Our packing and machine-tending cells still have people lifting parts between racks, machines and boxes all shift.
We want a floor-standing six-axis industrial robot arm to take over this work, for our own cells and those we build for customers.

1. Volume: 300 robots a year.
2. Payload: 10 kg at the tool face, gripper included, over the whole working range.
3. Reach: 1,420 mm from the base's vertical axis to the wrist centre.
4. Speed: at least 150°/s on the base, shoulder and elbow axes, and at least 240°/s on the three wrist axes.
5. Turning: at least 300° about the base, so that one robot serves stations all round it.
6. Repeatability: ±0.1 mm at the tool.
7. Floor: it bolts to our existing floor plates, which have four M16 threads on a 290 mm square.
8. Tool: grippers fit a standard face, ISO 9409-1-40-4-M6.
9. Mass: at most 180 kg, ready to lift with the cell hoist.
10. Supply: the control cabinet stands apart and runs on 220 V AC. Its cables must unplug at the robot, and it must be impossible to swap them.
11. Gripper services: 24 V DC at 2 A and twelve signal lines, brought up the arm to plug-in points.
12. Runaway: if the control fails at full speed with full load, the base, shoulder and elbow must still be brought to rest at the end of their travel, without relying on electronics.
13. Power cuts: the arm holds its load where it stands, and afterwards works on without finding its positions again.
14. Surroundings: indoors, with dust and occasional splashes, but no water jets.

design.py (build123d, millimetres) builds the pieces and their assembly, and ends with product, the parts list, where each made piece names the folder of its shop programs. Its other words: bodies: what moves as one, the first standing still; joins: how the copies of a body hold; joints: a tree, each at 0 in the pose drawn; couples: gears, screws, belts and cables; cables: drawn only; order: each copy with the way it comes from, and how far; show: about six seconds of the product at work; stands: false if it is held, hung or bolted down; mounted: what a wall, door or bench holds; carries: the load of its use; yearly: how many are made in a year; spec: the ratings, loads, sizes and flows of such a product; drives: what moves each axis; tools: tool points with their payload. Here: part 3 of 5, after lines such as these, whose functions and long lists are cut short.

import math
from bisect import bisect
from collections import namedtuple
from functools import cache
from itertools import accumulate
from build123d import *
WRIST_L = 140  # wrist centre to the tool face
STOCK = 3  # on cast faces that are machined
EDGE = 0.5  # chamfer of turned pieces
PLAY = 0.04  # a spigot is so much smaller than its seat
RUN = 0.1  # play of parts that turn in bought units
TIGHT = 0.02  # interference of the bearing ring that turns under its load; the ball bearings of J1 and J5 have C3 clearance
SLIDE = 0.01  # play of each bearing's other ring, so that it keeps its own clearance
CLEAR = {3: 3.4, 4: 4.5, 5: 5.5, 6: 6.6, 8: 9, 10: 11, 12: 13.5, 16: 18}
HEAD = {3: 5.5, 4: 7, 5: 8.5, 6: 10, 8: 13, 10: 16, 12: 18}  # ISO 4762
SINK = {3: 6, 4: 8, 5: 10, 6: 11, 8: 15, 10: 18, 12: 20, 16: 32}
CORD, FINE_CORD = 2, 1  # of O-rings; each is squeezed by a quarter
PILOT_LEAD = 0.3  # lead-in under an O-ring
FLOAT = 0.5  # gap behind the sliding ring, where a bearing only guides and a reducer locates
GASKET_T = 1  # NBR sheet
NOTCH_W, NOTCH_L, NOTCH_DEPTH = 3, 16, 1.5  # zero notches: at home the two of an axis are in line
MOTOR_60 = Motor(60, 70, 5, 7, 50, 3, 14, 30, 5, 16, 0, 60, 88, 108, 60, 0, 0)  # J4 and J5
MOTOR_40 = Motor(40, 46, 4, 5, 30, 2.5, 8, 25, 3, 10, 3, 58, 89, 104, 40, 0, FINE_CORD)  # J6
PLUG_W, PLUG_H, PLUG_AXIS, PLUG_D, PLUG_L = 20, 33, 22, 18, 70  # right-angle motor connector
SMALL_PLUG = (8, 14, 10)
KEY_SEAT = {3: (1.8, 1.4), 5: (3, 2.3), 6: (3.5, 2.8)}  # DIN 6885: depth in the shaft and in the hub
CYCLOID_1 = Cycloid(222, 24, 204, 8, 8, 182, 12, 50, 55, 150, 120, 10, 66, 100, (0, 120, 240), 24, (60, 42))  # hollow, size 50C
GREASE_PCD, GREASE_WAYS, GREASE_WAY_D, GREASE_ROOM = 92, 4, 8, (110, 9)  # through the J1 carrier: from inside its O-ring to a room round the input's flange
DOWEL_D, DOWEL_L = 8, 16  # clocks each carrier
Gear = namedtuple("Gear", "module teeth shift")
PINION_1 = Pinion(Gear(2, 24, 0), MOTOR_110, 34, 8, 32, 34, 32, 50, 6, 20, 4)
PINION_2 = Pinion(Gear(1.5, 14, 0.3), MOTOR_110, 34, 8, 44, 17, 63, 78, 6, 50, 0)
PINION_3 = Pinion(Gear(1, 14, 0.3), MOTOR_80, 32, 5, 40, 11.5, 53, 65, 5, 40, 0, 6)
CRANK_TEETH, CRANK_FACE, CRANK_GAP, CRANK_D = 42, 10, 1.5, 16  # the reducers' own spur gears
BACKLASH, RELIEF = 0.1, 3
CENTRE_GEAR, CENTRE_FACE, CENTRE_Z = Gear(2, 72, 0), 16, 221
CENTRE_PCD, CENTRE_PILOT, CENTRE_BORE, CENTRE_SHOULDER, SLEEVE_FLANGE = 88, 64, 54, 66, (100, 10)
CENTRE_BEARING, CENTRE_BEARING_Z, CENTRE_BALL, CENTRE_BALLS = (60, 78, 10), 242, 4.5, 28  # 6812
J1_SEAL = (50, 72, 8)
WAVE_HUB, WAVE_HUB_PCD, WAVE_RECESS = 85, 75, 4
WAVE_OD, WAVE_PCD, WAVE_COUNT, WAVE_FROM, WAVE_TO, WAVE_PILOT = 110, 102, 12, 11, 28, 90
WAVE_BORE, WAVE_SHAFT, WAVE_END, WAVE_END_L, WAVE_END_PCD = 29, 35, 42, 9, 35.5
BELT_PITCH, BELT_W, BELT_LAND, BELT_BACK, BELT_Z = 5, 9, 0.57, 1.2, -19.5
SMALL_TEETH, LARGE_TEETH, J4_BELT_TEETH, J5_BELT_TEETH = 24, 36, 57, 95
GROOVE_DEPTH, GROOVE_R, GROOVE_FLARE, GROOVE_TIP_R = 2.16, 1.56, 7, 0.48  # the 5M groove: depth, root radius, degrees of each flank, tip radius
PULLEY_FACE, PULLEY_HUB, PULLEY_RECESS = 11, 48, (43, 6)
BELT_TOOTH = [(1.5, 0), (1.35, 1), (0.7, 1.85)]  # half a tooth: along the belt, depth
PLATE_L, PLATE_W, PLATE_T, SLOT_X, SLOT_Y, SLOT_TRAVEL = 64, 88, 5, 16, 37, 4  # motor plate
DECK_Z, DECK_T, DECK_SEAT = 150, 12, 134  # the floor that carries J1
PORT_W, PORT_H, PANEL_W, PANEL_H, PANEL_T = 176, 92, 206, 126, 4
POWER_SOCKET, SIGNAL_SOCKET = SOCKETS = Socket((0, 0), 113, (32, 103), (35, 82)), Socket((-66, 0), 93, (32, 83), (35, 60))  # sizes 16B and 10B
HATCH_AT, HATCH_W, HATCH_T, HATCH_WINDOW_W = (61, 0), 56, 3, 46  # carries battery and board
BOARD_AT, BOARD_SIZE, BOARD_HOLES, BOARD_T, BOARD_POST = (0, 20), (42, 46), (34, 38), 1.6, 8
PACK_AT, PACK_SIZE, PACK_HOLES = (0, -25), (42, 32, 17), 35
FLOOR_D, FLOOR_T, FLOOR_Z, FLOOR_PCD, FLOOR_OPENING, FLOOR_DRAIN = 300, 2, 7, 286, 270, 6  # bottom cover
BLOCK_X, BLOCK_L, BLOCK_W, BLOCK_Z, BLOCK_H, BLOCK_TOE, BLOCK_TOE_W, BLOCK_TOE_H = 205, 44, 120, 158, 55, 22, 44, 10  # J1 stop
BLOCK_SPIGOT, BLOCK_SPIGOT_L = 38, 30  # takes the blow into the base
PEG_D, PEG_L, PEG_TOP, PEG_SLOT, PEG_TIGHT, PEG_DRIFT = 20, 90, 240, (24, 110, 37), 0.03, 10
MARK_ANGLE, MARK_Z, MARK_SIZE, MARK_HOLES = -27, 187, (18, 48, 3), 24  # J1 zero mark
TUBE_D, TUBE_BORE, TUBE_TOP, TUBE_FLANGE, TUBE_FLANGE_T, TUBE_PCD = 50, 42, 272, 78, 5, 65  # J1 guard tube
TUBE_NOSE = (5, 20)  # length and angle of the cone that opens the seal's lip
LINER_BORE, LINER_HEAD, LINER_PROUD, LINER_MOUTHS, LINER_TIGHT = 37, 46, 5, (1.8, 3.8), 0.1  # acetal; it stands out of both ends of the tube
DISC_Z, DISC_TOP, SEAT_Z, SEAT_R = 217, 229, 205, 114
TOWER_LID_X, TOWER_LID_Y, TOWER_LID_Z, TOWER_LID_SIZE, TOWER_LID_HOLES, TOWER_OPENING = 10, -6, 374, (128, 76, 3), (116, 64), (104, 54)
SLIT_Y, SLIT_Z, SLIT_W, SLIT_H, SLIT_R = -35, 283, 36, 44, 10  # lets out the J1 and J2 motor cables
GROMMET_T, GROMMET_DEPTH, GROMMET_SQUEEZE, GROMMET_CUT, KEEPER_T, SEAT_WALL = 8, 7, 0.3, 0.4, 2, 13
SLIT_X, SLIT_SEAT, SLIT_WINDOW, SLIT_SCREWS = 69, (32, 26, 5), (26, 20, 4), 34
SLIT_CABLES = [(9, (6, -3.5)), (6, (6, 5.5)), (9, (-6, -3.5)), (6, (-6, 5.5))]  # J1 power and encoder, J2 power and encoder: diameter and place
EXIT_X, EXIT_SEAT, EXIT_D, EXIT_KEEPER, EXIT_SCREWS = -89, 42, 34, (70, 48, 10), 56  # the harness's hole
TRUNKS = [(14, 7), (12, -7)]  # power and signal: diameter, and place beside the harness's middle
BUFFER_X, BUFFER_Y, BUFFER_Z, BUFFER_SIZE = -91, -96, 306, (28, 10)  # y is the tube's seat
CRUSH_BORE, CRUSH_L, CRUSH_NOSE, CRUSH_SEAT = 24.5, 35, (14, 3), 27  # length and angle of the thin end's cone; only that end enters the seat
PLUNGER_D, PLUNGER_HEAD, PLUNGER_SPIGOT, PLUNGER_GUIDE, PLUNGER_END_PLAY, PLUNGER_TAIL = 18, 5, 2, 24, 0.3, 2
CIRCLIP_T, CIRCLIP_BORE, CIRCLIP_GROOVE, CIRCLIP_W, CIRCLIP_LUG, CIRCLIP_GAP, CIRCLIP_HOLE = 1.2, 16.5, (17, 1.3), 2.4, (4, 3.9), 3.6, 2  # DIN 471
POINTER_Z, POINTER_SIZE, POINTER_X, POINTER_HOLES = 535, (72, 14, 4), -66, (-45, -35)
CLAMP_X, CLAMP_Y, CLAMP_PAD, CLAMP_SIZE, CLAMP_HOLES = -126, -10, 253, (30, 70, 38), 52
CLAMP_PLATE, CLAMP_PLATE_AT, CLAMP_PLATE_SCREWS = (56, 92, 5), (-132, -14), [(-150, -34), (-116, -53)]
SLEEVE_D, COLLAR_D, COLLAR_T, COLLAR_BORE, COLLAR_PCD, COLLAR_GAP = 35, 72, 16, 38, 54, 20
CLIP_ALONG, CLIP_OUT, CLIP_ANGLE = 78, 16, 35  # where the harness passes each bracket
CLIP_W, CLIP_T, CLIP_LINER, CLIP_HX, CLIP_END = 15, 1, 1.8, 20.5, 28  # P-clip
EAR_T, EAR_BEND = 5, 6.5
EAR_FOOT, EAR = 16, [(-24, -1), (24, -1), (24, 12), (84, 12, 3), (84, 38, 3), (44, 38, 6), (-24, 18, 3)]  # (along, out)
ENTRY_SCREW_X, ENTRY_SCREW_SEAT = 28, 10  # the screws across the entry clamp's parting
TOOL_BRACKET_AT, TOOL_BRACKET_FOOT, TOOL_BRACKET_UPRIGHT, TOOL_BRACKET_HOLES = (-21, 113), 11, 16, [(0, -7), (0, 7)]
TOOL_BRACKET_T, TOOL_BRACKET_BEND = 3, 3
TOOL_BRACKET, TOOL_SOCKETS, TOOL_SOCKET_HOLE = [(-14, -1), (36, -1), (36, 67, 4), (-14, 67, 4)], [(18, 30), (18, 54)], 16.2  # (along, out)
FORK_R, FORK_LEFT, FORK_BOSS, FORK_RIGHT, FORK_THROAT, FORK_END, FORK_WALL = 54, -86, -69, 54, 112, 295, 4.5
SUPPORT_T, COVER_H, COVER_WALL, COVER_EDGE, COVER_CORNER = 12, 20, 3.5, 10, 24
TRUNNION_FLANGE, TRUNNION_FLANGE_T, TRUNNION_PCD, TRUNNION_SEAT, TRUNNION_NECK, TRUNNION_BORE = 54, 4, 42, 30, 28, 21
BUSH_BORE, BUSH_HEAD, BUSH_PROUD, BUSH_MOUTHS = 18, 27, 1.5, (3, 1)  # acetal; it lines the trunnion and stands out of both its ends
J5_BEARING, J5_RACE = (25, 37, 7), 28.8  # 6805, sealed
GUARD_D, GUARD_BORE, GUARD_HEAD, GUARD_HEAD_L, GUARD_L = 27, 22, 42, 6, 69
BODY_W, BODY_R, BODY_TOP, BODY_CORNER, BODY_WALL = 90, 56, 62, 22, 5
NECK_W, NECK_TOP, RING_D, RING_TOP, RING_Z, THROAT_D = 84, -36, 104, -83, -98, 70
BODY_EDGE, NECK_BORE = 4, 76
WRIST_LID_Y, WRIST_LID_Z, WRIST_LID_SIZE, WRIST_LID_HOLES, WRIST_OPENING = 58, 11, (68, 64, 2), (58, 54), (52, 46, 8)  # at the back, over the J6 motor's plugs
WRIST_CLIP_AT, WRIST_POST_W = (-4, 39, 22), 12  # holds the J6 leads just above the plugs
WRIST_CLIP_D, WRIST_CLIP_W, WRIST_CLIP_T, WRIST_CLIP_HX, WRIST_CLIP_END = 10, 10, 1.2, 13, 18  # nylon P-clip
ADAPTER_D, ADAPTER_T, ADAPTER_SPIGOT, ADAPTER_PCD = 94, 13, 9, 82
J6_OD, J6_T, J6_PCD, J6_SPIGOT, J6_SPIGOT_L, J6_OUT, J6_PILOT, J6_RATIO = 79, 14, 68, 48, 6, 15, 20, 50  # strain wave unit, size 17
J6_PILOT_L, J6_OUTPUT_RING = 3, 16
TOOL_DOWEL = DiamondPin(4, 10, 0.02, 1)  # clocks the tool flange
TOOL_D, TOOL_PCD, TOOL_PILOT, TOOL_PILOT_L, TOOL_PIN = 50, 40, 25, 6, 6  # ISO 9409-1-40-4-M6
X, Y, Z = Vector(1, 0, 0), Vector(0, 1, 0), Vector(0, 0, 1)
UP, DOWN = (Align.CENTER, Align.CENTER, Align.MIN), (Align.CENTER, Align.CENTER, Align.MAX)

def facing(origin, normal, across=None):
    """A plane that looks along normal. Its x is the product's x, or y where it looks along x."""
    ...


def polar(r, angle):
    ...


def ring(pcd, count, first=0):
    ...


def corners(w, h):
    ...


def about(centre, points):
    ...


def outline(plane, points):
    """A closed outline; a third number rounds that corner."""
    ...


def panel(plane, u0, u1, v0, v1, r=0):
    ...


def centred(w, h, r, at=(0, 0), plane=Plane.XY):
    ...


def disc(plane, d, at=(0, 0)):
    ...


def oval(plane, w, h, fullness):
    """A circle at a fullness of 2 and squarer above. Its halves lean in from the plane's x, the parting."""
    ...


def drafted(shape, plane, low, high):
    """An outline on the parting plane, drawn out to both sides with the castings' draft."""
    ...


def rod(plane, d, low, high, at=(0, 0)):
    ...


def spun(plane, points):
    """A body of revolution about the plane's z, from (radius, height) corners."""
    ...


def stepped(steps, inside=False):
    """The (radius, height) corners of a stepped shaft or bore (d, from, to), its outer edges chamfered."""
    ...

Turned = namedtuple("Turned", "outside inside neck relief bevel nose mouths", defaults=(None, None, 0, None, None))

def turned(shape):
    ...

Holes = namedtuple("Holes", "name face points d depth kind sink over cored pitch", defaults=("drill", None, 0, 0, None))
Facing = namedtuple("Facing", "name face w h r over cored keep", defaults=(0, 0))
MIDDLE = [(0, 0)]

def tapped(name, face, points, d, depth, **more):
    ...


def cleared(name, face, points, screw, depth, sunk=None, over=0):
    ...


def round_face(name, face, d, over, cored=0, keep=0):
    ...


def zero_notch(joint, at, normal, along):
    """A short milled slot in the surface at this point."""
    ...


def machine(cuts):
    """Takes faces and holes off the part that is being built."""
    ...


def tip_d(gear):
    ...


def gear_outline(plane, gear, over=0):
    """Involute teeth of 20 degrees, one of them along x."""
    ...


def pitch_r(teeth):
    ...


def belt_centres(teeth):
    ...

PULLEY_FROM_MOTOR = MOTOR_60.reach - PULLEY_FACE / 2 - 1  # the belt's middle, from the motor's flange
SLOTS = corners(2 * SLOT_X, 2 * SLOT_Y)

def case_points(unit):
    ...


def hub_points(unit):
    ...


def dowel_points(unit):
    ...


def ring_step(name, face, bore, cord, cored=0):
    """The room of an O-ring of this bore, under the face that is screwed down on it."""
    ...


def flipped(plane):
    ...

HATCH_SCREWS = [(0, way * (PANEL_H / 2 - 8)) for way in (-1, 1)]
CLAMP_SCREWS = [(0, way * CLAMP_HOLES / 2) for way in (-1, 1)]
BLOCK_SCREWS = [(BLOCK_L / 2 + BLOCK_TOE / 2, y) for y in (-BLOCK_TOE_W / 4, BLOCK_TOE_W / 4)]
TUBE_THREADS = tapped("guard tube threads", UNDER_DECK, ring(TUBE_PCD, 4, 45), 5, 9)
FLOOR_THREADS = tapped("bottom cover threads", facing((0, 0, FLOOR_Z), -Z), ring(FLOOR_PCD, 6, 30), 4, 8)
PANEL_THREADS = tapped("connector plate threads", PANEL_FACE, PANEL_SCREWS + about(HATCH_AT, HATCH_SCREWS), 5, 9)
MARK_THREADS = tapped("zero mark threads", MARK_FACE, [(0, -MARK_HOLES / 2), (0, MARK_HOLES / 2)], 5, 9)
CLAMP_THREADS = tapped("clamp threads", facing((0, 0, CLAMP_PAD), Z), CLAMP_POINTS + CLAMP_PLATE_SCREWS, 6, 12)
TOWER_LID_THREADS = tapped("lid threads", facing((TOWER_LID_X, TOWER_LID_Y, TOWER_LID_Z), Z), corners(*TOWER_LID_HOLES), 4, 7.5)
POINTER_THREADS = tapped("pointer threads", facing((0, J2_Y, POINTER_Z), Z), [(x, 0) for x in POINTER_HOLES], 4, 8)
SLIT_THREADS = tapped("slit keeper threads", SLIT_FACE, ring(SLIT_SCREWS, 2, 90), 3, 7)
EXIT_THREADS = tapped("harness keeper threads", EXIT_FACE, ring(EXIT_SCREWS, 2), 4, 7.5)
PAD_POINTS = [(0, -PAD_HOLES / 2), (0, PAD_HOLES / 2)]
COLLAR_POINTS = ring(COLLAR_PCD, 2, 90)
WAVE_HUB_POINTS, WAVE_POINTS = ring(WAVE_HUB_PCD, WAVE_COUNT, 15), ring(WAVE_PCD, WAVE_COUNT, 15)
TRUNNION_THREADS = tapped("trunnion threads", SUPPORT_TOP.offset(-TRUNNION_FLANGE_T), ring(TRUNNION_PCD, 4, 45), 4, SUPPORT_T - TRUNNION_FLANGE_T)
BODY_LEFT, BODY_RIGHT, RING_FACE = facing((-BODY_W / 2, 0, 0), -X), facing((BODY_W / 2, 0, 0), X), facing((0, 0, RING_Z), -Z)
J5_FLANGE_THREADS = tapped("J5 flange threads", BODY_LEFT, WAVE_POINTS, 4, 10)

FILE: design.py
ADAPTER_THREADS = tapped("motor flange threads", RING_FACE, ring(ADAPTER_PCD, 6), 4, 9)
WRIST_LID_THREADS = tapped("lid threads", facing((0, WRIST_LID_Y, WRIST_LID_Z), Y), corners(*WRIST_LID_HOLES), 3, 6)
WRIST_CLIP_THREAD = tapped("clip thread", facing(WRIST_CLIP_AT, Y, -X), [(WRIST_CLIP_HX, 0)], 4, 9, sink=(16, 0), over=STOCK)
BODY_CUTS = [
    round_face("left face", BODY_LEFT, 2 * BODY_R + 2, STOCK + 1, 40),
    Holes("J5 pilot recess", BODY_LEFT, MIDDLE, WAVE_PILOT, WAVE_RECESS + 0.5, "seat", cored=40),
    round_face("right face", BODY_RIGHT, 2 * BODY_R + 2, STOCK + 1, 31),
    Holes("bearing seat", BODY_RIGHT, MIDDLE, J5_BEARING[1] - TIGHT, J5_BEARING[2], "seat", cored=31),
    round_face("ring face", RING_FACE, RING_D + 6, STOCK + 2, THROAT_D - 2 * STOCK),
    Holes("motor flange seat", RING_FACE, MIDDLE, THROAT_D, ADAPTER_SPIGOT + 1, "seat", cored=THROAT_D - 2 * STOCK),
    zero_notch("J5", (BODY_W / 2, BODY_R - NOTCH_L / 4, 0), X, Y),
    zero_notch("J6", (0, 4 - RING_D / 2 - NOTCH_L / 2, RING_Z), -Z, Y),
    Facing("lid seat", WRIST_LID_THREADS.face, WRIST_LID_SIZE[0] + 8, WRIST_LID_SIZE[1] + 8, 0, STOCK + 1),
    J5_FLANGE_THREADS, ADAPTER_THREADS, WRIST_LID_THREADS, WRIST_CLIP_THREAD]


def body_side(plane, inset=0):
    """Round under J5, and square over it, where the J6 motor ends."""
    r = BODY_R - inset
    with BuildSketch(plane) as side:
        Polygon((-r, 0), (r, 0), (r, BODY_TOP - inset), (-r, BODY_TOP - inset), align=None)
        fillet(side.vertices().group_by(Axis.Y)[-1], BODY_CORNER - inset)
        Circle(r)
    return side.sketch


@cache
def wrist_blank():
    """Barrel, neck and ring, parted in the arm's plane."""
    part, half = Plane.YZ, BODY_W / 2
    with BuildPart() as body:
        add(drafted(body_side(part, -0.8), part, 0.5 - half, half - 0.5))
        fillet([e for e in body.edges() if abs(e.center().X) > half - 1], BODY_EDGE)
        add(drafted(disc(part, 2 * BODY_R - 2), part, -half - 2, half + 2))
        lid_x, lid_z = WRIST_LID_SIZE[0] / 2, WRIST_LID_SIZE[1] / 2 + 1
        add(drafted(panel(part, 0, WRIST_LID_Y + STOCK, WRIST_LID_Z - lid_z, WRIST_LID_Z + lid_z), part, -lid_x, lid_x))  # the lid's pad
        level = lambda z: facing((0, 0, z), Z, Y)
        loft([oval(level(-24), NECK_W, BODY_W - 3, 7), oval(level(NECK_TOP), NECK_W, BODY_W - 3, 7), oval(level(RING_TOP - 3), BODY_W - 2, BODY_W - 2, 2)], ruled=True)  # no blend at the barrel
        with BuildPart():
            add(rod(Plane.XY, RING_D, RING_Z - 10, RING_TOP + 5))
            add(drafted(panel(part, -RING_D, RING_D, RING_Z - STOCK - 1, RING_TOP + 0.5), part, -RING_D / 2 - 2, RING_D / 2 + 2), mode=Mode.INTERSECT)
    return body.part


@cache
def wrist_core():
    """The J6 motor's room."""
    with BuildPart() as room:
        extrude(body_side(Plane.YZ.offset(-30), BODY_WALL), amount=30 + BODY_W / 2 - BODY_WALL)
        fillet([e for e in room.edges() if not -29 < e.center().X < 34], 4)
        add(spun(Plane.YZ, [(0, 35), (J5_BEARING[1] / 2 + 5, 35, 2), (J5_BEARING[1] / 2 + 9, BODY_W / 2), (0, BODY_W / 2)]), mode=Mode.SUBTRACT)  # the bearing's boss
        add(rod(Plane.YZ, 86, -35, 0))
        add(rod(Plane.XY, THROAT_D - 2 * STOCK, RING_Z - 40, -20))
        with BuildPart():  # the neck's room, clear of the J5 flange's threads
            add(spun(Plane.XY, [(0, RING_TOP + 1), (THROAT_D / 2 - STOCK - 1, RING_TOP + 1), (NECK_BORE / 2, RING_TOP + 5, 4), (NECK_BORE / 2, -28), (0, -28)]))
            add(rod(Plane.YZ, 2 * BODY_R + 4, -BODY_W, -30), mode=Mode.SUBTRACT)
        x, y, z = WRIST_CLIP_AT
        post = panel(Plane.XZ.offset(-y - STOCK + 1), -BODY_W / 2, x - WRIST_CLIP_HX + WRIST_POST_W / 2, z - WRIST_POST_W / 2, z + WRIST_POST_W / 2, 4)
        extrude(post, amount=17, mode=Mode.SUBTRACT)  # for the clip
        extrude(centred(*WRIST_OPENING, plane=WRIST_LID_THREADS.face.offset(-12)), amount=45)
        add(rod(Plane.YZ, 40, -BODY_W / 2 - 30, 0))
        add(rod(Plane.YZ, 31, 0, BODY_W / 2 + 30))
    return room.part


def make_wrist_body():
    with BuildPart() as body:
        add(wrist_blank())
        add(wrist_core(), mode=Mode.SUBTRACT)
        machine(BODY_CUTS)
    return body.part


# ---------------------------------------------------------------- turned pieces

def cut_teeth(gear, low, high):
    """Takes the tooth gaps off the blank that is being built."""
    with BuildPart() as gaps:
        add(rod(Plane.XY, tip_d(gear) + 4, low, high))
        extrude(gear_outline(Plane.XY.offset(low), gear, 0.1 * gear.module), amount=high - low, dir=Z, mode=Mode.SUBTRACT)
    add(gaps.part, mode=Mode.SUBTRACT)


def keyway(motor, low, high):
    """A hub's keyway, DIN 6885, along x."""
    with BuildPart() as way:
        extrude(panel(Plane.XY.offset(low), 0, motor.shaft / 2 + KEY_SEAT[motor.key][1], -motor.key / 2, motor.key / 2), amount=high - low)
    return way.part


def pinion_shape(pinion):
    """The neck and the hub's bevel let the hob run out; the relief takes the keyway's chips and the grinding wheel."""
    motor, seat, tip = pinion.motor, pinion.end - pinion.sunk, tip_d(pinion.gear)
    return Turned([(pinion.hub, pinion.start, pinion.hub_end), (tip, pinion.hub_end, pinion.end)],
                  [(motor.shaft, pinion.start, motor.reach), (CLEAR[pinion.screw], motor.reach, seat), *[(SINK[pinion.screw], seat, pinion.end)] * bool(pinion.sunk)],
                  (pinion.neck, pinion.hub_end, pinion.teeth_from) if pinion.teeth_from > pinion.hub_end else None, (motor.shaft + 2 * RELIEF, motor.reach - RELIEF, motor.reach), pinion.bevel)


def input_gear(pinion):
    with BuildPart() as gear:
        add(turned(pinion_shape(pinion)))
        cut_teeth(pinion.gear, pinion.teeth_from, pinion.end)
        add(keyway(pinion.motor, pinion.start, pinion.motor.reach - RELIEF), mode=Mode.SUBTRACT)
    return gear.part


def make_j1_pinion():
    return input_gear(PINION_1)


def make_j2_input_gear():
    return input_gear(PINION_2)


def make_j3_input_gear():
    return input_gear(PINION_3)


def turned_piece(shape, cuts=()):
    with BuildPart() as piece:
        add(turned(shape))
        machine(cuts)
    return piece.part


JOURNAL_Z, JOURNAL_END = CENTRE_BEARING_Z - CENTRE_Z, CENTRE_BEARING_Z - CENTRE_Z + CENTRE_BEARING[2]
CENTRE_SHAPE = Turned([(tip_d(CENTRE_GEAR), 0, CENTRE_FACE), (CENTRE_SHOULDER, CENTRE_FACE, JOURNAL_Z), (CENTRE_BEARING[0] + TIGHT, JOURNAL_Z, JOURNAL_END)],
                      [(CENTRE_PILOT, 0, 3), (CENTRE_BORE, 3, JOURNAL_END)])
CENTRE_HOLES = cleared("screw holes", Plane.XY.offset(CENTRE_FACE), ring(CENTRE_PCD, 6), 5, CENTRE_FACE, 8)


def make_centre_gear():
    with BuildPart() as gear:
        add(turned(CENTRE_SHAPE))
        cut_teeth(CENTRE_GEAR, 0, CENTRE_FACE)
        machine([CENTRE_HOLES])
    return gear.part


TUBE_L = TUBE_TOP - DECK_SEAT
TUBE_SHAPE = Turned([(TUBE_FLANGE, -TUBE_FLANGE_T, 0), (TUBE_D - PLAY, 0, TUBE_L)], [(TUBE_BORE, -TUBE_FLANGE_T, TUBE_L)], nose=TUBE_NOSE)
TUBE_HOLES = cleared("screw holes", facing((0, 0, -TUBE_FLANGE_T), -Z), TUBE_THREADS.points, 5, TUBE_FLANGE_T)


def make_j1_guard_tube():
    return turned_piece(TUBE_SHAPE, [TUBE_HOLES])


LINER_FROM, LINER_TO = -TUBE_FLANGE_T - LINER_PROUD, TUBE_L + LINER_PROUD
LINER_SHAPE = Turned([(TUBE_BORE + LINER_TIGHT, LINER_FROM, TUBE_L), (LINER_HEAD, TUBE_L, LINER_TO)], [(LINER_BORE, LINER_FROM, LINER_TO)], mouths=LINER_MOUTHS)


def make_j1_tube_liner():
    return turned_piece(LINER_SHAPE)


GUARD_SHAPE = Turned([(GUARD_HEAD + LINER_TIGHT, 0, GUARD_HEAD_L), (GUARD_D, GUARD_HEAD_L, GUARD_L)], [(GUARD_BORE, 0, GUARD_L)])


def make_j4_guard_tube():
    return turned_piece(GUARD_SHAPE)


TRUNNION_SHOULDER, TRUNNION_L = FORK_RIGHT + SUPPORT_T - BODY_W / 2 - FLOAT, FORK_RIGHT + SUPPORT_T - BODY_W / 2 + J5_BEARING[2]
TRUNNION_SHAPE = Turned([(TRUNNION_FLANGE, 0, TRUNNION_FLANGE_T), (TRUNNION_SEAT - PLAY, TRUNNION_FLANGE_T, SUPPORT_T), (TRUNNION_NECK, SUPPORT_T, TRUNNION_SHOULDER),
                         (J5_BEARING[0] - SLIDE, TRUNNION_SHOULDER, TRUNNION_L)], [(TRUNNION_BORE, 0, TRUNNION_L)])
TRUNNION_HOLES = cleared("screw holes", flipped(Plane.XY), TRUNNION_THREADS.points, 4, TRUNNION_FLANGE_T)


def make_trunnion():
    return turned_piece(TRUNNION_SHAPE, [TRUNNION_HOLES])


BUSH_SHAPE = Turned([(BUSH_HEAD, -BUSH_PROUD, 0), (TRUNNION_BORE + LINER_TIGHT, 0, TRUNNION_L + BUSH_PROUD)], [(BUSH_BORE, -BUSH_PROUD, TRUNNION_L + BUSH_PROUD)], mouths=BUSH_MOUTHS)


def make_trunnion_liner():
    return turned_piece(BUSH_SHAPE)


ADAPTER_SHAPE = Turned([(THROAT_D - PLAY, -ADAPTER_SPIGOT, 0), (ADAPTER_D, 0, ADAPTER_T)],
                       [(MOTOR_40.spigot, -ADAPTER_SPIGOT, ADAPTER_T - J6_SPIGOT_L - 0.5), (J6_SPIGOT, ADAPTER_T - J6_SPIGOT_L - 0.5, ADAPTER_T)])
J6_MOTOR_THREADS = tapped("motor threads", facing((0, 0, -ADAPTER_SPIGOT), -Z), ring(MOTOR_40.pcd, 4, 45), MOTOR_40.screw, 9)
J6_CASE_THREADS = tapped("reducer threads", Plane.XY.offset(ADAPTER_T), ring(J6_PCD, 8, 22.5), 4, 8)
ADAPTER_HOLES = cleared("screw holes", J6_CASE_THREADS.face, ADAPTER_THREADS.points, 4, ADAPTER_T, 5)
ADAPTER_CUTS = [ring_step("motor", J6_MOTOR_THREADS.face, MOTOR_40.spigot, FINE_CORD, MOTOR_40.spigot), ring_step("reducer", J6_CASE_THREADS.face, J6_SPIGOT, FINE_CORD, J6_SPIGOT),
                J6_MOTOR_THREADS, J6_CASE_THREADS, ADAPTER_HOLES]


def make_motor_flange():
    return turned_piece(ADAPTER_SHAPE, ADAPTER_CUTS)


TOOL_T = WRIST_L + RING_Z - ADAPTER_T - J6_OUT
TOOL_FACE = Plane.XY.offset(TOOL_T)  # ISO 9409-1-40-4-M6
TOOL_SHAPE = Turned([(J6_PILOT - PLAY, -J6_PILOT_L, 0), (TOOL_D, 0, TOOL_T)], [(0, -J6_PILOT_L, TOOL_T - TOOL_PILOT_L), (TOOL_PILOT, TOOL_T - TOOL_PILOT_L, TOOL_T)])
TOOL_HOLES = cleared("screw holes", TOOL_FACE, ring(TOOL_PCD, 8, 22.5), 3, TOOL_T, 6)
TOOL_DOWEL_HOLE = Holes("dowel hole", TOOL_FACE, ring(TOOL_PCD, 1, 180), TOOL_DOWEL.d, TOOL_T, "ream")
TOOL_CUTS = [TOOL_HOLES, tapped("tool threads", TOOL_FACE, ring(TOOL_PCD, 4, 45), 6, TOOL_T), Holes("tool pin hole", TOOL_FACE, ring(TOOL_PCD, 1), TOOL_PIN, TOOL_T, "ream"),
             TOOL_DOWEL_HOLE, zero_notch("J6", (0, TOOL_D / 2 + NOTCH_L / 2 - 5, TOOL_T), Z, Y)]


def make_tool_flange():
    return turned_piece(TOOL_SHAPE, TOOL_CUTS)


def pulley_d(teeth):
    return round(2 * (pitch_r(teeth) - BELT_LAND), 2)


def pulley_outline(teeth):
    """HTD 5M grooves, one of them along x: a round root, flared flanks and rounded tips."""
    rim = pulley_d(teeth) / 2
    feet = [Vector(rim - GROOVE_DEPTH + GROOVE_R, 0) + polar(GROOVE_R, way * (90 + GROOVE_FLARE)) for way in (1, -1)]
    with BuildSketch() as groove:
        with BuildLine():
            ThreePointArc(feet[0], (rim - GROOVE_DEPTH, 0), feet[1])
            Polyline(feet[1], feet[1] + polar(GROOVE_DEPTH, -GROOVE_FLARE), feet[0] + polar(GROOVE_DEPTH, GROOVE_FLARE), feet[0])
        make_face()
    with BuildSketch() as wheel:
        Circle(rim)
        with PolarLocations(0, teeth):
            add(groove.sketch, mode=Mode.SUBTRACT)
        fillet([v for v in wheel.vertices() if Vector(v).length > rim - 0.01], GROOVE_TIP_R)
    return wheel.sketch


def cut_grooves(teeth, low, high):
    """Takes the grooves off the blank that is being built."""
    with BuildSketch(Plane.XY.offset(low), mode=Mode.PRIVATE) as grooves:
        Circle(pulley_d(teeth) / 2 + 1)
        add(pulley_outline(teeth), mode=Mode.SUBTRACT)
    extrude(grooves.sketch, amount=high - low, dir=Z, mode=Mode.SUBTRACT)


PULLEY_FROM, PULLEY_TO = (-BELT_Z - WAVE_END_L + way * PULLEY_FACE / 2 for way in (-1, 1))
PULLEY_SHAPE = Turned([(PULLEY_HUB, -2, PULLEY_FROM), (pulley_d(LARGE_TEETH), PULLEY_FROM, PULLEY_TO)],
                      [(WAVE_END, -2, 0), (WAVE_BORE, 0, PULLEY_TO - PULLEY_RECESS[1]), (PULLEY_RECESS[0], PULLEY_TO - PULLEY_RECESS[1], PULLEY_TO)])

PULLEY_HOLES = cleared("screw holes", Plane.XY.offset(PULLEY_TO - PULLEY_RECESS[1]), ring(WAVE_END_PCD, 6), 3, PULLEY_TO - PULLEY_RECESS[1])


def make_driven_pulley():
    with BuildPart() as pulley:
        add(turned(PULLEY_SHAPE))
        cut_grooves(LARGE_TEETH, PULLEY_FROM, PULLEY_TO)
        machine([PULLEY_HOLES])
    return pulley.part


COLLAR_SHAPE = Turned([(COLLAR_D, 0, COLLAR_T)], [(COLLAR_BORE, 0, COLLAR_T)])
COLLAR_HOLES = cleared("screw holes", Plane.XY.offset(COLLAR_T), COLLAR_POINTS, 5, COLLAR_T)


def make_sleeve_collar():
    return turned_piece(COLLAR_SHAPE, [COLLAR_HOLES])


CRUSH_SHAPE = Turned([(BUFFER_SIZE[0], 0, CRUSH_L)], [(CRUSH_BORE, 0, CRUSH_L)], nose=CRUSH_NOSE, mouths=(EDGE, PILOT_LEAD))


def make_crush_tube():
    return turned_piece(CRUSH_SHAPE)


CIRCLIP_Z = PLUNGER_HEAD + CRUSH_L + PLUNGER_GUIDE + PLUNGER_END_PLAY
PLUNGER_ROOT, PLUNGER_L = PLUNGER_HEAD + PLUNGER_SPIGOT, CIRCLIP_Z + CIRCLIP_GROOVE[1] + PLUNGER_TAIL
PLUNGER_SHAPE = Turned([(BUFFER_SIZE[0], 0, PLUNGER_HEAD), (CRUSH_BORE - RUN, PLUNGER_HEAD, PLUNGER_ROOT), (PLUNGER_D - RUN, PLUNGER_ROOT, PLUNGER_L)], [(0, 0, PLUNGER_L)],
                       neck=(CIRCLIP_GROOVE[0], CIRCLIP_Z, CIRCLIP_Z + CIRCLIP_GROOVE[1]))
BUFFER_THREAD = tapped("buffer thread", flipped(Plane.XY), MIDDLE, 6, 13)


def make_buffer_plunger():
    return turned_piece(PLUNGER_SHAPE, [BUFFER_THREAD])


# ---------------------------------------------------------------- milled pieces

CLAMP_HALF_HOLES = cleared("screw holes", Plane.XY, CLAMP_SCREWS, 6, CLAMP_SIZE[2])
CLAMP_HALF_THREAD = tapped("collar thread", facing((-CLAMP_SIZE[0] / 2, 0, -COLLAR_PCD / 2), -X), MIDDLE, 5, 16)


def make_clamp_half():
    """z = 0 is the parting, through the harness."""
    with BuildPart() as half:
        Box(*CLAMP_SIZE, align=DOWN)
        add(rod(Plane.YZ, SLEEVE_D, -CLAMP_SIZE[0], CLAMP_SIZE[0]), mode=Mode.SUBTRACT)
        machine([CLAMP_HALF_HOLES, CLAMP_HALF_THREAD])
    return half.part


ENTRY_HALF_HOLE = cleared("screw hole", COLLAR_HOLES.face, COLLAR_POINTS[:1], 5, COLLAR_T)
ENTRY_NOTCH = Facing("notch for the screw's head", facing((ENTRY_SCREW_X + 3, ENTRY_SCREW_SEAT + 12, -0.5), Z), 20, 24, 3, COLLAR_T + 0.5)
ENTRY_CROSS_HOLE = cleared("cross hole", facing((ENTRY_SCREW_X, ENTRY_SCREW_SEAT, COLLAR_T / 2), Y), MIDDLE, 4, ENTRY_SCREW_SEAT)
ENTRY_CROSS_THREAD = tapped("cross thread", facing((-ENTRY_SCREW_X, 0, COLLAR_T / 2), -Y), MIDDLE, 4, 12)


def entry_half_outline():
    with BuildSketch() as half:
        Circle(COLLAR_D / 2)
        Circle(SLEEVE_D / 2, mode=Mode.SUBTRACT)
        Rectangle(COLLAR_D + 2, COLLAR_D, align=(Align.CENTER, Align.MIN), mode=Mode.INTERSECT)
    return half.sketch


def make_entry_clamp_half():
    """Two of these, screwed together across y = 0, grip the harness where it enters the elbow."""
    with BuildPart() as half:
        extrude(entry_half_outline(), amount=COLLAR_T)
        machine([ENTRY_HALF_HOLE, ENTRY_NOTCH, ENTRY_CROSS_HOLE, ENTRY_CROSS_THREAD])
    return half.part


PEG_Z = PEG_TOP - PEG_L
BLOCK_HOLES = cleared("screw holes", Plane.XY.offset(BLOCK_TOE_H), BLOCK_SCREWS, 8, BLOCK_TOE_H)
SLOT_FLOOR = Plane.XY.offset(BLOCK_H - PEG_SLOT[2])
BLOCK_CUTS = [Facing("toe", facing(((BLOCK_L + BLOCK_TOE) / 2 + 4, 0, BLOCK_TOE_H), Z), BLOCK_TOE + 8, BLOCK_W + 8, 0, BLOCK_H - BLOCK_TOE_H),
              Facing("slot", SLOT_FLOOR, *PEG_SLOT[:2], 8, PEG_SLOT[2]),
              Holes("peg hole", SLOT_FLOOR, MIDDLE, PEG_D - PEG_TIGHT, BLOCK_Z + SLOT_FLOOR.origin.Z - PEG_Z + 2, "ream"),
              Holes("hole for the drift", facing((0, 0, -BLOCK_SPIGOT_L), -Z), MIDDLE, PEG_DRIFT, PEG_Z - BLOCK_Z + BLOCK_SPIGOT_L), BLOCK_HOLES]


def block_outline():
    x, y, toe = BLOCK_L / 2, BLOCK_W / 2, BLOCK_TOE_W / 2
    side = [(-x, -y, 2), (x, -y, 2), (x, -toe, 11), (x + BLOCK_TOE, -toe, 2)]
    return outline(Plane.XY, side + [(u, -v, r) for u, v, r in side[::-1]])


def make_stop_block():
    with BuildPart() as block:
        extrude(block_outline(), amount=BLOCK_H)
        add(rod(Plane.XY, BLOCK_SPIGOT - PLAY, -BLOCK_SPIGOT_L, 0))
        machine(BLOCK_CUTS)
    return block.part


# ---------------------------------------------------------------- sheet pieces

def blank_of(rim, holes=(), windows=()):
    """A flat outline less round holes (d, points) and other openings."""
    with BuildSketch() as flat:
        add(rim)
        for d, points in holes:
            with Locations(points):
                Circle(d / 2, mode=Mode.SUBTRACT)
        for window in windows:
            add(window, mode=Mode.SUBTRACT)
    return flat.sketch


def plate(flat, thickness, cuts=()):
    with BuildPart() as sheet:
        extrude(flat, amount=thickness, dir=Z)
        machine(cuts)
    return sheet.part


PLATE_MOTOR_THREADS = tapped("motor threads", Plane.XY.offset(PLATE_T), ring(MOTOR_60.pcd, 4, 45), MOTOR_60.screw, PLATE_T)


def motor_plate_flat():
    with BuildSketch() as slots:
        with Locations(SLOTS):
            SlotCenterToCenter(SLOT_TRAVEL, CLEAR[5])
    return blank_of(centred(PLATE_L, PLATE_W, 6), [(MOTOR_60.spigot + 0.3, MIDDLE)], [slots.sketch])


def make_motor_plate():
    return plate(motor_plate_flat(), PLATE_T, [PLATE_MOTOR_THREADS])


PANEL_OUTSIDE, HATCH_OUTSIDE = Plane.XY.offset(PANEL_T), Plane.XY.offset(HATCH_T)
BOARD_POINTS, STANDOFF_D = about(BOARD_AT, corners(*BOARD_HOLES)), 4.2
SOCKET_THREADS = tapped("socket threads", PANEL_OUTSIDE, [p for socket in SOCKETS for p in about(socket.at, corners(*socket.holes))], 4, PANEL_T)
PACK_THREADS = tapped("battery threads", HATCH_OUTSIDE, about(PACK_AT, ring(PACK_HOLES, 2)), 3, HATCH_T)
STANDOFF_HOLES = Holes("standoff holes", HATCH_OUTSIDE, BOARD_POINTS, STANDOFF_D, HATCH_T, "ream")


def connector_plate_flat():
    return blank_of(centred(PANEL_W, PANEL_H, 6), [(CLEAR[5], PANEL_THREADS.points)], [*(centred(*socket.cut, 2, socket.at) for socket in SOCKETS), centred(HATCH_WINDOW_W, PORT_H, 3, HATCH_AT)])


def make_connector_plate():
    return plate(connector_plate_flat(), PANEL_T, [SOCKET_THREADS])


def battery_hatch_flat():
    return blank_of(centred(HATCH_W, PANEL_H, 4), [(CLEAR[5], HATCH_SCREWS)])


def make_battery_hatch():
    return plate(battery_hatch_flat(), HATCH_T, [PACK_THREADS, STANDOFF_HOLES])


def bottom_cover_flat():
    return blank_of(disc(Plane.XY, FLOOR_D), [(CLEAR[4], FLOOR_THREADS.points), (FLOOR_DRAIN, MIDDLE)])


def make_bottom_cover():
    return plate(bottom_cover_flat(), FLOOR_T)


def tower_lid_flat():
    return blank_of(centred(*TOWER_LID_SIZE[:2], 6), [(CLEAR[4], TOWER_LID_THREADS.points)])


def make_tower_lid():
    return plate(tower_lid_flat(), TOWER_LID_SIZE[2])


def lid_gasket_flat():
    return blank_of(tower_lid_flat(), windows=[centred(*TOWER_OPENING, 12)])


def make_lid_gasket():
    return plate(lid_gasket_flat(), GASKET_T)


def plate_gasket_flat():
    return blank_of(centred(PANEL_W, PANEL_H, 6), [(CLEAR[5], PANEL_THREADS.points)], [centred(PORT_W, PORT_H, 4)])


def make_plate_gasket():
    return plate(plate_gasket_flat(), GASKET_T)


def hatch_gasket_flat():
    return blank_of(battery_hatch_flat(), windows=[centred(HATCH_WINDOW_W, PORT_H, 3)])


def make_hatch_gasket():
    return plate(hatch_gasket_flat(), GASKET_T)


def wrist_lid_flat():
    return blank_of(centred(*WRIST_LID_SIZE[:2], 5), [(CLEAR[3], WRIST_LID_THREADS.points)])


def make_wrist_lid():
    return plate(wrist_lid_flat(), WRIST_LID_SIZE[2])


def wrist_gasket_flat():
    return blank_of(wrist_lid_flat(), windows=[centred(*WRIST_OPENING)])


def make_wrist_gasket():
    return plate(wrist_gasket_flat(), GASKET_T)


def slit_grommet_flat():
    """Larger than its seat, with holes smaller than the cables; each hole is cut open to the nearer side."""
    w, h, r = SLIT_SEAT
    cuts = [centred(w, GROMMET_CUT, 0, (u + math.copysign(w / 2, u), v)) for _, (u, v) in SLIT_CABLES]
    rim = centred(w + 2 * GROMMET_SQUEEZE, h + 2 * GROMMET_SQUEEZE, r + GROMMET_SQUEEZE)
    return blank_of(rim, [(d - 2 * GROMMET_SQUEEZE, [at]) for d, at in SLIT_CABLES], cuts)


def make_slit_grommet():
    return plate(slit_grommet_flat(), GROMMET_T)


def slit_keeper_flat():
    return blank_of(centred(SLIT_W - 1, SLIT_H - 1, SLIT_R), [(CLEAR[3], SLIT_THREADS.points)], [centred(*SLIT_WINDOW)])


def make_slit_keeper():
    return plate(slit_keeper_flat(), KEEPER_T)


def harness_grommet_flat():
    """One cut from the side opens both its holes."""
    return blank_of(disc(Plane.XY, EXIT_SEAT + 2 * GROMMET_SQUEEZE), [(d - 2 * GROMMET_SQUEEZE, [(side, 0)]) for d, side in TRUNKS],
                    [panel(Plane.XY, TRUNKS[1][1], EXIT_SEAT, -GROMMET_CUT / 2, GROMMET_CUT / 2)])


def make_harness_grommet():
    return plate(harness_grommet_flat(), GROMMET_T)


def harness_keeper_flat():
    return blank_of(centred(*EXIT_KEEPER), [(EXIT_D, MIDDLE), (CLEAR[4], EXIT_THREADS.points)])


def make_harness_keeper():
    return plate(harness_keeper_flat(), KEEPER_T)


def zero_mark_flat():
    w, h = MARK_SIZE[0] / 2, MARK_SIZE[1] / 2
    return blank_of(outline(Plane.XY, [(-w, -h, 3), (w, -h, 3), (w, h, 3), (1.5, h), (0, h - 3), (-1.5, h), (-w, h, 3)]), [(CLEAR[5], MARK_THREADS.points)])


def make_zero_mark():
    return plate(zero_mark_flat(), MARK_SIZE[2])


def pointer_flat():
    tip, end, w = POINTER_X - POINTER_SIZE[0] / 2, POINTER_X + POINTER_SIZE[0] / 2, POINTER_SIZE[1] / 2
    return blank_of(outline(Plane.XY, [(tip, 0, 1), (tip + w, -w), (end, -w, 3), (end, w, 3), (tip + w, w)]), [(CLEAR[4], POINTER_THREADS.points)])


def make_pointer():
    return plate(pointer_flat(), POINTER_SIZE[2])


def clamp_plate_flat():
    return blank_of(centred(*CLAMP_PLATE[:2], 4, CLAMP_PLATE_AT), [(CLEAR[6], CLAMP_THREADS.points)])


def make_clamp_plate():
    return plate(clamp_plate_flat(), CLAMP_PLATE[2])


# An angle: its foot lies on z = 0 from x = -foot to the upright's inner face; side and holes are (along y, out along z).
Angle = namedtuple("Angle", "t bend foot upright side foot_holes holes")
CLIP_RISE = SLEEVE_D / 2 + CLIP_LINER + CLIP_T
CLIP_SCREW = about((CLIP_ALONG, CLIP_OUT), [polar(CLIP_HX, 180 - CLIP_ANGLE)])
HARNESS_ANGLE = Angle(EAR_T, EAR_BEND, EAR_FOOT, CLIP_RISE, EAR, (CLEAR[6], PAD_POINTS), (CLEAR[6], CLIP_SCREW))
TOOL_ANGLE = Angle(TOOL_BRACKET_T, TOOL_BRACKET_BEND, TOOL_BRACKET_FOOT, TOOL_BRACKET_UPRIGHT, TOOL_BRACKET, (CLEAR[5], TOOL_BRACKET_HOLES), (TOOL_SOCKET_HOLE, TOOL_SOCKETS))


def bracket(angle):
    t, outer, top = angle.t, angle.upright + angle.t, max(p[1] for p in angle.side) + 1
    with BuildPart() as bent:
        extrude(outline(Plane.XZ, [(-angle.foot, 0), (outer, 0, angle.bend + t), (outer, top), (angle.upright, top), (angle.upright, t, angle.bend), (-angle.foot, t)]), amount=100, both=True)
        extrude(outline(Plane.YZ, angle.side), amount=100, both=True, mode=Mode.INTERSECT)
        machine([Holes("foot", Plane.XY.offset(t), angle.foot_holes[1], angle.foot_holes[0], t), Holes("upright", Plane.YZ.offset(outer), angle.holes[1], angle.holes[0], t)])
    return bent.part


def make_harness_bracket():
    return bracket(HARNESS_ANGLE)


def make_tool_bracket():
    return bracket(TOOL_ANGLE)


def make_battery_board():
    return plate(blank_of(centred(*BOARD_SIZE, 0), [(3.2, corners(*BOARD_HOLES))]), BOARD_T)


# ---------------------------------------------------------------- bought: motors

def rotor_discs(motor):
    """Code disc, brake disc and magnet core: (d, from, to)."""
    return [(0.5 * motor.frame, 6 - motor.length, 8 - motor.length), (0.6 * motor.frame, 8 - motor.brake, 12 - motor.brake), (0.55 * motor.frame, 10 - motor.stator, -8 - motor.flange)]


def key_middle(motor):
    return motor.reach - 3 - motor.key_l / 2


def key_plane(motor):
    return facing((motor.shaft / 2 - KEY_SEAT[motor.key][0], 0, key_middle(motor)), X, Z)


def shaft_thread(motor):
    return tapped("shaft end", Plane.XY.offset(motor.reach), MIDDLE, motor.tip, 2.5 * motor.tip + 1)


def motor_section(motor, low, high, frame, notch=0, bevel=0):
    """A length of the housing, its corners notched for the flange's screws or bevelled, round the rotor."""
    with BuildPart() as body:
        with BuildSketch(Plane.XY.offset(low)) as section:
            Rectangle(frame, frame)
            if bevel:
                chamfer(section.vertices(), bevel)
            else:
                fillet(section.vertices(), frame / 20)
            if notch:
                with Locations(corners(frame, frame)):
                    RectangleRounded(2 * notch, 2 * notch, HEAD[motor.screw] / 2 + 1, mode=Mode.SUBTRACT)
        extrude(amount=high - low)
        add(rod(Plane.XY, motor.shaft + RUN, 6 - motor.length, 0), mode=Mode.SUBTRACT)
        for d, z0, z1 in rotor_discs(motor):
            add(rod(Plane.XY, d + 1, z0 - RUN, z1 + RUN), mode=Mode.SUBTRACT)
    return body.part


def motor_notch(motor):
    return motor.frame / 2 - polar(motor.pcd / 2, 45)[0] + HEAD[motor.screw] / 2 + 1


def small_socket_z(motor):
    return -motor.brake + SMALL_PLUG[2] / 2, -motor.brake - SMALL_PLUG[2] / 2


def flange_holes(motor):
    return cleared("flange", facing((0, 0, -motor.flange), -Z), ring(motor.pcd, 4, 45), motor.screw, motor.flange)


@cache
def make_stator(motor):
    with BuildPart() as stator:
        add(motor_section(motor, -motor.stator, -motor.flange, motor.frame, motor_notch(motor)))
        add(motor_section(motor, -motor.flange, 0, motor.frame))
        add(turned(Turned([(motor.spigot - PLAY, -1, motor.nose)], [(motor.shaft + RUN, -1, motor.nose)])))
        machine([flange_holes(motor)])
    return stator.part


@cache
def make_brake(motor):
    with BuildPart() as brake:
        add(motor_section(motor, -motor.brake, -motor.stator, motor.frame, motor_notch(motor)))
        if motor == MOTOR_60:
            with Locations((motor.frame / 2 + SMALL_PLUG[0] / 2, 0, small_socket_z(motor)[0])):
                Box(*SMALL_PLUG)
    return brake.part


@cache
def make_encoder(motor):
    with BuildPart() as cap:
        add(motor_section(motor, -motor.length, -motor.brake, motor.cap, *((0, motor.cap_corner) if motor.cap_corner else (motor_notch(motor), 0))))
        chamfer(cap.faces().sort_by(Axis.Z)[0].edges(), motor.frame / 40)
        if motor == MOTOR_60:
            with Locations((motor.cap / 2 + SMALL_PLUG[0] / 2, 0, small_socket_z(motor)[1])):
                Box(*SMALL_PLUG)
    return cap.part


@cache
def make_rotor(motor):
    with BuildPart() as rotor:
        add(turned(Turned([(motor.shaft - PLAY / 2, 6 - motor.length, motor.reach)], [(0, 6 - motor.length, motor.reach)])))
        for d, low, high in rotor_discs(motor):
            add(rod(Plane.XY, d, low, high))
        with BuildSketch(key_plane(motor)):
            SlotOverall(motor.key_l, motor.key)
        extrude(amount=motor.key, mode=Mode.SUBTRACT)
        machine([shaft_thread(motor)] * bool(motor.tip))
    return rotor.part


@cache
def make_key(motor):
    with BuildPart() as key:
        with BuildSketch():
            SlotOverall(motor.key_l, motor.key)
        extrude(amount=motor.key)
        chamfer(key.edges().filter_by(Plane.XY), motor.key / 20)
    return key.part


@cache
def make_motor_plug():
    """Right-angle socket on the motor's side, with the cable's plug in it; the cable leaves along x."""
    with BuildPart() as plug:
        Box(PLUG_W, PLUG_W, 4, align=UP)
        Cylinder(PLUG_W / 2 - 0.5, PLUG_H, align=UP)
        fillet(plug.faces().sort_by(Axis.Z)[-1].edges(), 5)
        add(spun(Plane.YZ.shift_origin((0, 0, PLUG_AXIS)), stepped([(PLUG_D - 3, 0, 20), (PLUG_D, 20, 36), (PLUG_D - 1.5, 36, 58), (PLUG_D - 4, 58, PLUG_L)]) + [(0, PLUG_L), (0, 0)]))
    return plug.part


@cache
def make_small_plug():
    """The lead's plug, locked on its socket in the motor's side; the lead leaves along x."""
    with BuildPart() as plug:
        extrude(centred(SMALL_PLUG[1], SMALL_PLUG[2] - 1, 2, plane=Plane.YZ), amount=SMALL_PLUG[0])
        chamfer(plug.faces().sort_by(Axis.X)[-1].edges(), EDGE)
    return plug.part


def plug_places(motor, plugs, way):
    """Power and encoder connector on the motor's +x side, their cables leaving along "way"."""
    return [Plane(((motor.frame if behind < motor.brake else motor.cap) / 2, beside, -behind), way, X).location for behind, beside in plugs]


# ---------------------------------------------------------------- bought: reducers

def in_bore(steps):
    """The room for a stepped part that turns in it."""
    grown = [(d + RUN, z0, z1) for d, z0, z1 in steps]
    with BuildPart() as room:
        for d, z0, z1 in grown:
            add(rod(Plane.XY, d, z0 - RUN / 2, z1 + RUN / 2))
    return room.part


def carrier_steps(unit):
    return [(unit.hub - PLAY, -unit.spigot, 2), (unit.hub + 12, 2, unit.nose - 8), (unit.hub - PLAY, unit.nose - 8, unit.output)]


def case_holes(unit):
    return cleared("case", Plane.XY.offset(unit.flange), case_points(unit), unit.screw, unit.flange)


def carrier_threads(unit):
    return tapped("carrier", Plane.XY.offset(unit.output), hub_points(unit), unit.hub_screw, 20)


def carrier_dowel(unit):
    return Holes("dowel", Plane.XY.offset(unit.output), [(u, -v) for u, v in dowel_points(unit)], DOWEL_D, DOWEL_L / 2 + 1, "blind")


def crank_gear(pinion):
    return Gear(pinion.gear.module, CRANK_TEETH, -pinion.gear.shift)


def crank_places(pinion):
    return [Pos(at) * Rot(0, 0, 180 / CRANK_TEETH) for at in ring(pinion.gear.module * (pinion.gear.teeth + CRANK_TEETH), 2)]


def crank_steps(unit):
    return [(CRANK_D, -unit.spigot - CRANK_GAP, 2), (CRANK_D + 6, 2, 10), (CRANK_D, 10, 12)]


O_RING_Z = -6  # in each case's spigot
SLEEVE_TOP = SEAT_Z - CENTRE_Z
SLEEVE_STEPS = [(CENTRE_PILOT - PLAY, SLEEVE_TOP - 2.5, SLEEVE_TOP), (SLEEVE_FLANGE[0], SLEEVE_TOP, SLEEVE_TOP + SLEEVE_FLANGE[1]),
                (CYCLOID_1.bore - RUN, SLEEVE_TOP + SLEEVE_FLANGE[1], 14), (CYCLOID_1.bore + 14, 14, 28)]
SLEEVE_THREADS = tapped("input sleeve", facing((0, 0, SLEEVE_TOP), -Z), CENTRE_HOLES.points, 5, SLEEVE_FLANGE[1])


def make_cycloid_case(unit):
    with BuildPart() as case:
        add(turned(Turned([(unit.body - PLAY, -unit.spigot, 0), (unit.od, 0, unit.flange), (unit.body - 2, unit.flange, unit.nose)], [(0, -unit.spigot, unit.nose)])))
        add(in_bore(carrier_steps(unit)), mode=Mode.SUBTRACT)
        revolve(panel(Plane.XZ, unit.body / 2 - 0.75 * CORD, unit.body / 2 + 1, O_RING_Z - 0.7 * CORD, O_RING_Z + 0.7 * CORD), Axis.Z, mode=Mode.SUBTRACT)
        machine([case_holes(unit)])
    return case.part


def make_cycloid_carrier(unit, pinion=None):
    with BuildPart() as carrier:
        add(turned(Turned(carrier_steps(unit), [(unit.bore, -unit.spigot, unit.output)])))
        for room in [at * in_bore(crank_steps(unit)) for at in crank_places(pinion)] if pinion else [in_bore(SLEEVE_STEPS)]:
            add(room, mode=Mode.SUBTRACT)
        ways = Holes("grease ways", Plane.XY.offset(unit.output), ring(GREASE_PCD, GREASE_WAYS, 22.5), GREASE_WAY_D, unit.output + unit.spigot)
        mouth = Holes("grease room", facing((0, 0, -unit.spigot), -Z), MIDDLE, *GREASE_ROOM, "pocket")
        machine([carrier_threads(unit), carrier_dowel(unit), *[ways, mouth] * (not pinion)])
    return carrier.part


@cache
def make_crank(unit, pinion):
    """A crankshaft of the reducer with its spur gear."""
    with BuildPart() as crank:
        extrude(gear_outline(Plane.XY.offset(-unit.spigot - CRANK_GAP), crank_gear(pinion)), amount=CRANK_FACE, dir=-Z)
        for step in crank_steps(unit):
            add(rod(Plane.XY, *step))
    return crank.part


def make_input_sleeve():
    return turned_piece(Turned(SLEEVE_STEPS, [(CENTRE_BORE, SLEEVE_STEPS[0][1], SLEEVE_STEPS[-1][2])]), [SLEEVE_THREADS])


WAVE_HUB_STEPS = [(WAVE_HUB - PLAY, 0, WAVE_FROM + 4), (WAVE_HUB + 6, WAVE_FROM + 4, WAVE_TO - 6), (WAVE_HUB - 10, WAVE_TO - 6, WAVE_TO - 2)]
WAVE_INPUT_STEPS = [(WAVE_END - PLAY, -WAVE_END_L, 2), (WAVE_SHAFT, 2, 14), (WAVE_END + 18, 14, 22), (WAVE_SHAFT, 22, WAVE_TO + WAVE_RECESS - 1)]
WAVE_HUB_THREADS = tapped("hub", flipped(Plane.XY), WAVE_HUB_POINTS, 4, 9)
WAVE_FLANGE_HOLES = cleared("flange", facing((0, 0, WAVE_FROM), -Z), WAVE_POINTS, 4, WAVE_TO - WAVE_FROM)
WAVE_INPUT_THREADS = tapped("input", facing((0, 0, -WAVE_END_L), -Z), PULLEY_HOLES.points, 3, 7.5)


@cache
def make_wave_hub():
    with BuildPart() as hub:
        add(turned(Turned(WAVE_HUB_STEPS, [(0, 0, WAVE_HUB_STEPS[-1][2])])))
        add(in_bore(WAVE_INPUT_STEPS), mode=Mode.SUBTRACT)
        machine([WAVE_HUB_THREADS])
    return hub.part


@cache
def make_wave_flange():
    with BuildPart() as flange:
        add(turned(Turned([(WAVE_OD, WAVE_FROM, WAVE_TO), (WAVE_PILOT - PLAY, WAVE_TO, WAVE_TO + WAVE_RECESS)], [(WAVE_SHAFT + RUN, WAVE_FROM, WAVE_TO + WAVE_RECESS)])))
        add(in_bore(WAVE_HUB_STEPS), mode=Mode.SUBTRACT)
        machine([WAVE_FLANGE_HOLES])
    return flange.part


@cache
def make_wave_input():
    return turned_piece(Turned(WAVE_INPUT_STEPS, [(WAVE_BORE, -WAVE_END_L, WAVE_INPUT_STEPS[-1][2])]), [WAVE_INPUT_THREADS])


J6_SHAFT_END = MOTOR_40.reach - ADAPTER_SPIGOT - ADAPTER_T
J6_PILOT_FLOOR = J6_OUT - J6_PILOT_L - 0.75 * FINE_CORD

J6_OUTPUT_STEPS = [(J6_SPIGOT - 6, -4, 6), (TOOL_D + 8, 6, 11), (TOOL_D, 11, J6_OUT)]
J6_CAM_STEPS = [(16, J6_SHAFT_END - 15, -3), (34, -3, J6_SHAFT_END + 3)]
J6_CASE_HOLES = cleared("case", Plane.XY.offset(J6_T), J6_CASE_THREADS.points, 4, J6_T)
J6_OUTPUT_THREADS = tapped("output", Plane.XY.offset(J6_OUT), TOOL_HOLES.points, 3, 7.5)


def make_j6_case():
    with BuildPart() as case:
        add(turned(Turned([(J6_SPIGOT - PLAY, -J6_SPIGOT_L, 0), (J6_OD, 0, J6_T)], [(J6_CAM_STEPS[0][0] + RUN, -J6_SPIGOT_L, J6_T)])))
        add(in_bore(J6_OUTPUT_STEPS), mode=Mode.SUBTRACT)
        machine([J6_CASE_HOLES])
    return case.part


def make_j6_output():
    with BuildPart() as output:
        add(turned(Turned(J6_OUTPUT_STEPS, [(10, -4, J6_PILOT_FLOOR), (J6_PILOT, J6_PILOT_FLOOR, J6_OUT)])))
        add(in_bore(J6_CAM_STEPS), mode=Mode.SUBTRACT)
        machine([J6_OUTPUT_THREADS, Holes("dowel", Plane.XY.offset(J6_OUT), TOOL_DOWEL_HOLE.points, TOOL_DOWEL.d, TOOL_DOWEL.length / 2 + 0.5, "blind")])
    return output.part


def make_wave_generator():
    low, high = J6_CAM_STEPS[0][1], J6_CAM_STEPS[1][2]
    with BuildPart() as cam:
        add(turned(Turned(J6_CAM_STEPS, [(MOTOR_40.shaft, low, J6_SHAFT_END), (CLEAR[3], J6_SHAFT_END, high)])))
        add(keyway(MOTOR_40, low, J6_SHAFT_END), mode=Mode.SUBTRACT)
    return cam.part


# ---------------------------------------------------------------- bought: belts, bearings and seals

SET_SCREW_FACE = facing((0, MOTOR_60.shaft / 2 - PLAY / 4 + 6, PULLEY_FROM_MOTOR - PULLEY_FACE / 2 - 5), Y)
SET_SCREW_THREAD = tapped("set screw", SET_SCREW_FACE.offset(1), MIDDLE, 4, 8)


@cache
def make_motor_pulley():
    low, high = PULLEY_FROM_MOTOR - PULLEY_FACE / 2, PULLEY_FROM_MOTOR + PULLEY_FACE / 2
    with BuildPart() as pulley:
        add(rod(Plane.XY, pulley_d(SMALL_TEETH), low, high))
        cut_grooves(SMALL_TEETH, low, high)
        for step in (27, low - 9, low - 1), (42, low - 1, low), (42, high, high + 1):
            add(rod(Plane.XY, *step))
        add([rod(Plane.XY, MOTOR_60.shaft, 0, MOTOR_60.reach), keyway(MOTOR_60, 0, MOTOR_60.reach), rod(SET_SCREW_THREAD.face, 4, -SET_SCREW_THREAD.depth, 1)], mode=Mode.SUBTRACT)
    return pulley.part


def belt_lean(centres):
    return math.degrees(math.asin((pitch_r(LARGE_TEETH) - pitch_r(SMALL_TEETH)) / centres))


def on_belt(centres, s, out):
    """The point s along the pitch line, clockwise from the top of the large pulley, and "out" outside it."""
    large, small, lean = pitch_r(LARGE_TEETH), pitch_r(SMALL_TEETH), belt_lean(centres)
    run, wrap = polar(centres, lean)[0], small * math.radians(180 - 2 * lean)
    if s < run:
        return Vector(polar(large + out, 90 - lean)) + polar(s, -lean)
    if s < run + wrap:
        return Vector(centres, 0) + polar(small + out, 90 - lean - math.degrees((s - run) / small))
    if s < 2 * run + wrap:
        return Vector(centres, 0) + polar(small + out, lean - 90) + polar(s - run - wrap, 180 + lean)
    return Vector(polar(large + out, lean - 90 - math.degrees((s - 2 * run - wrap) / large)))


def pulley_turns(centres):
    """Degrees that bring a groove of the large and of the small pulley under a tooth of the belt."""
    lean = belt_lean(centres)
    return 90 - lean, 90 - lean + math.degrees(polar(centres, lean)[0] % BELT_PITCH / pitch_r(SMALL_TEETH))


def make_belt(teeth):
    centres, tooth = belt_centres(teeth), [(-u, depth) for u, depth in BELT_TOOTH] + BELT_TOOTH[::-1]
    with BuildPart() as belt:
        with BuildSketch():
            with BuildLine():
                large, small, lean = pitch_r(LARGE_TEETH) + BELT_BACK, pitch_r(SMALL_TEETH) + BELT_BACK, belt_lean(centres)
                ends = [(polar(large, way * (90 - lean)), about((centres, 0), [polar(small, way * (90 - lean))])[0]) for way in (1, -1)]
                for run in ends:
                    Line(*run)
                ThreePointArc(ends[0][0], (-large, 0), ends[1][0])
                ThreePointArc(ends[0][1], (centres + small, 0), ends[1][1])
            make_face()
            Polygon(*[on_belt(centres, (k * BELT_PITCH + u) % (teeth * BELT_PITCH), -BELT_LAND - depth) for k in range(teeth) for u, depth in tooth][::-1], align=None, mode=Mode.SUBTRACT)
        extrude(amount=BELT_W / 2, both=True)
    return belt.part


def make_bearing_ring(bore, outside, width):
    with BuildPart() as race:
        revolve(panel(Plane.XZ, bore / 2, outside / 2, 0, width, 0.3), Axis.Z)
    return race.part


def make_ball_ring(bearing, ball, count):
    with BuildPart() as balls:
        pitch = (bearing[0] + bearing[1]) / 2
        revolve(panel(Plane.XZ, pitch / 2 - 0.175 * ball, pitch / 2 + 0.175 * ball, bearing[2] / 2 - 0.2 * ball, bearing[2] / 2 + 0.6 * ball), Axis.Z)
        with Locations([(*at, bearing[2] / 2) for at in ring(pitch, count)]):
            Sphere(ball / 2)
    return balls.part


def make_grooved_ring(bearing, ball, outer):
    pitch = (bearing[0] + bearing[1]) / 2
    with BuildPart() as race:
        add(make_bearing_ring(*((pitch + 0.6 * ball, bearing[1]) if outer else (bearing[0], pitch - 0.6 * ball)), bearing[2]))
        revolve(disc(Plane.XZ, 1.02 * ball, (pitch / 2, bearing[2] / 2)), Axis.Z, mode=Mode.SUBTRACT)
    return race.part


def make_shaft_seal():
    """Its lip looks down, to the grease."""
    r, out, w = J1_SEAL[0] / 2, J1_SEAL[1] / 2, J1_SEAL[2]
    return spun(Plane.XY, [(out - 3, 0), (out - 0.7, 0), (out, 0.8), (out, w - 0.8), (out - 0.7, w), (r + 1.8, w), (r + 1.6, w - 2.2), (r, 2.2), (r + 1.8, 0.4), (r + 3, 0.4), (r + 2.4, w - 2.2), (out - 3, w - 2.2)])


def make_o_ring(bore, cord=CORD):
    with BuildPart() as seal:
        Torus((bore + cord) / 2, cord / 2)
    return seal.part
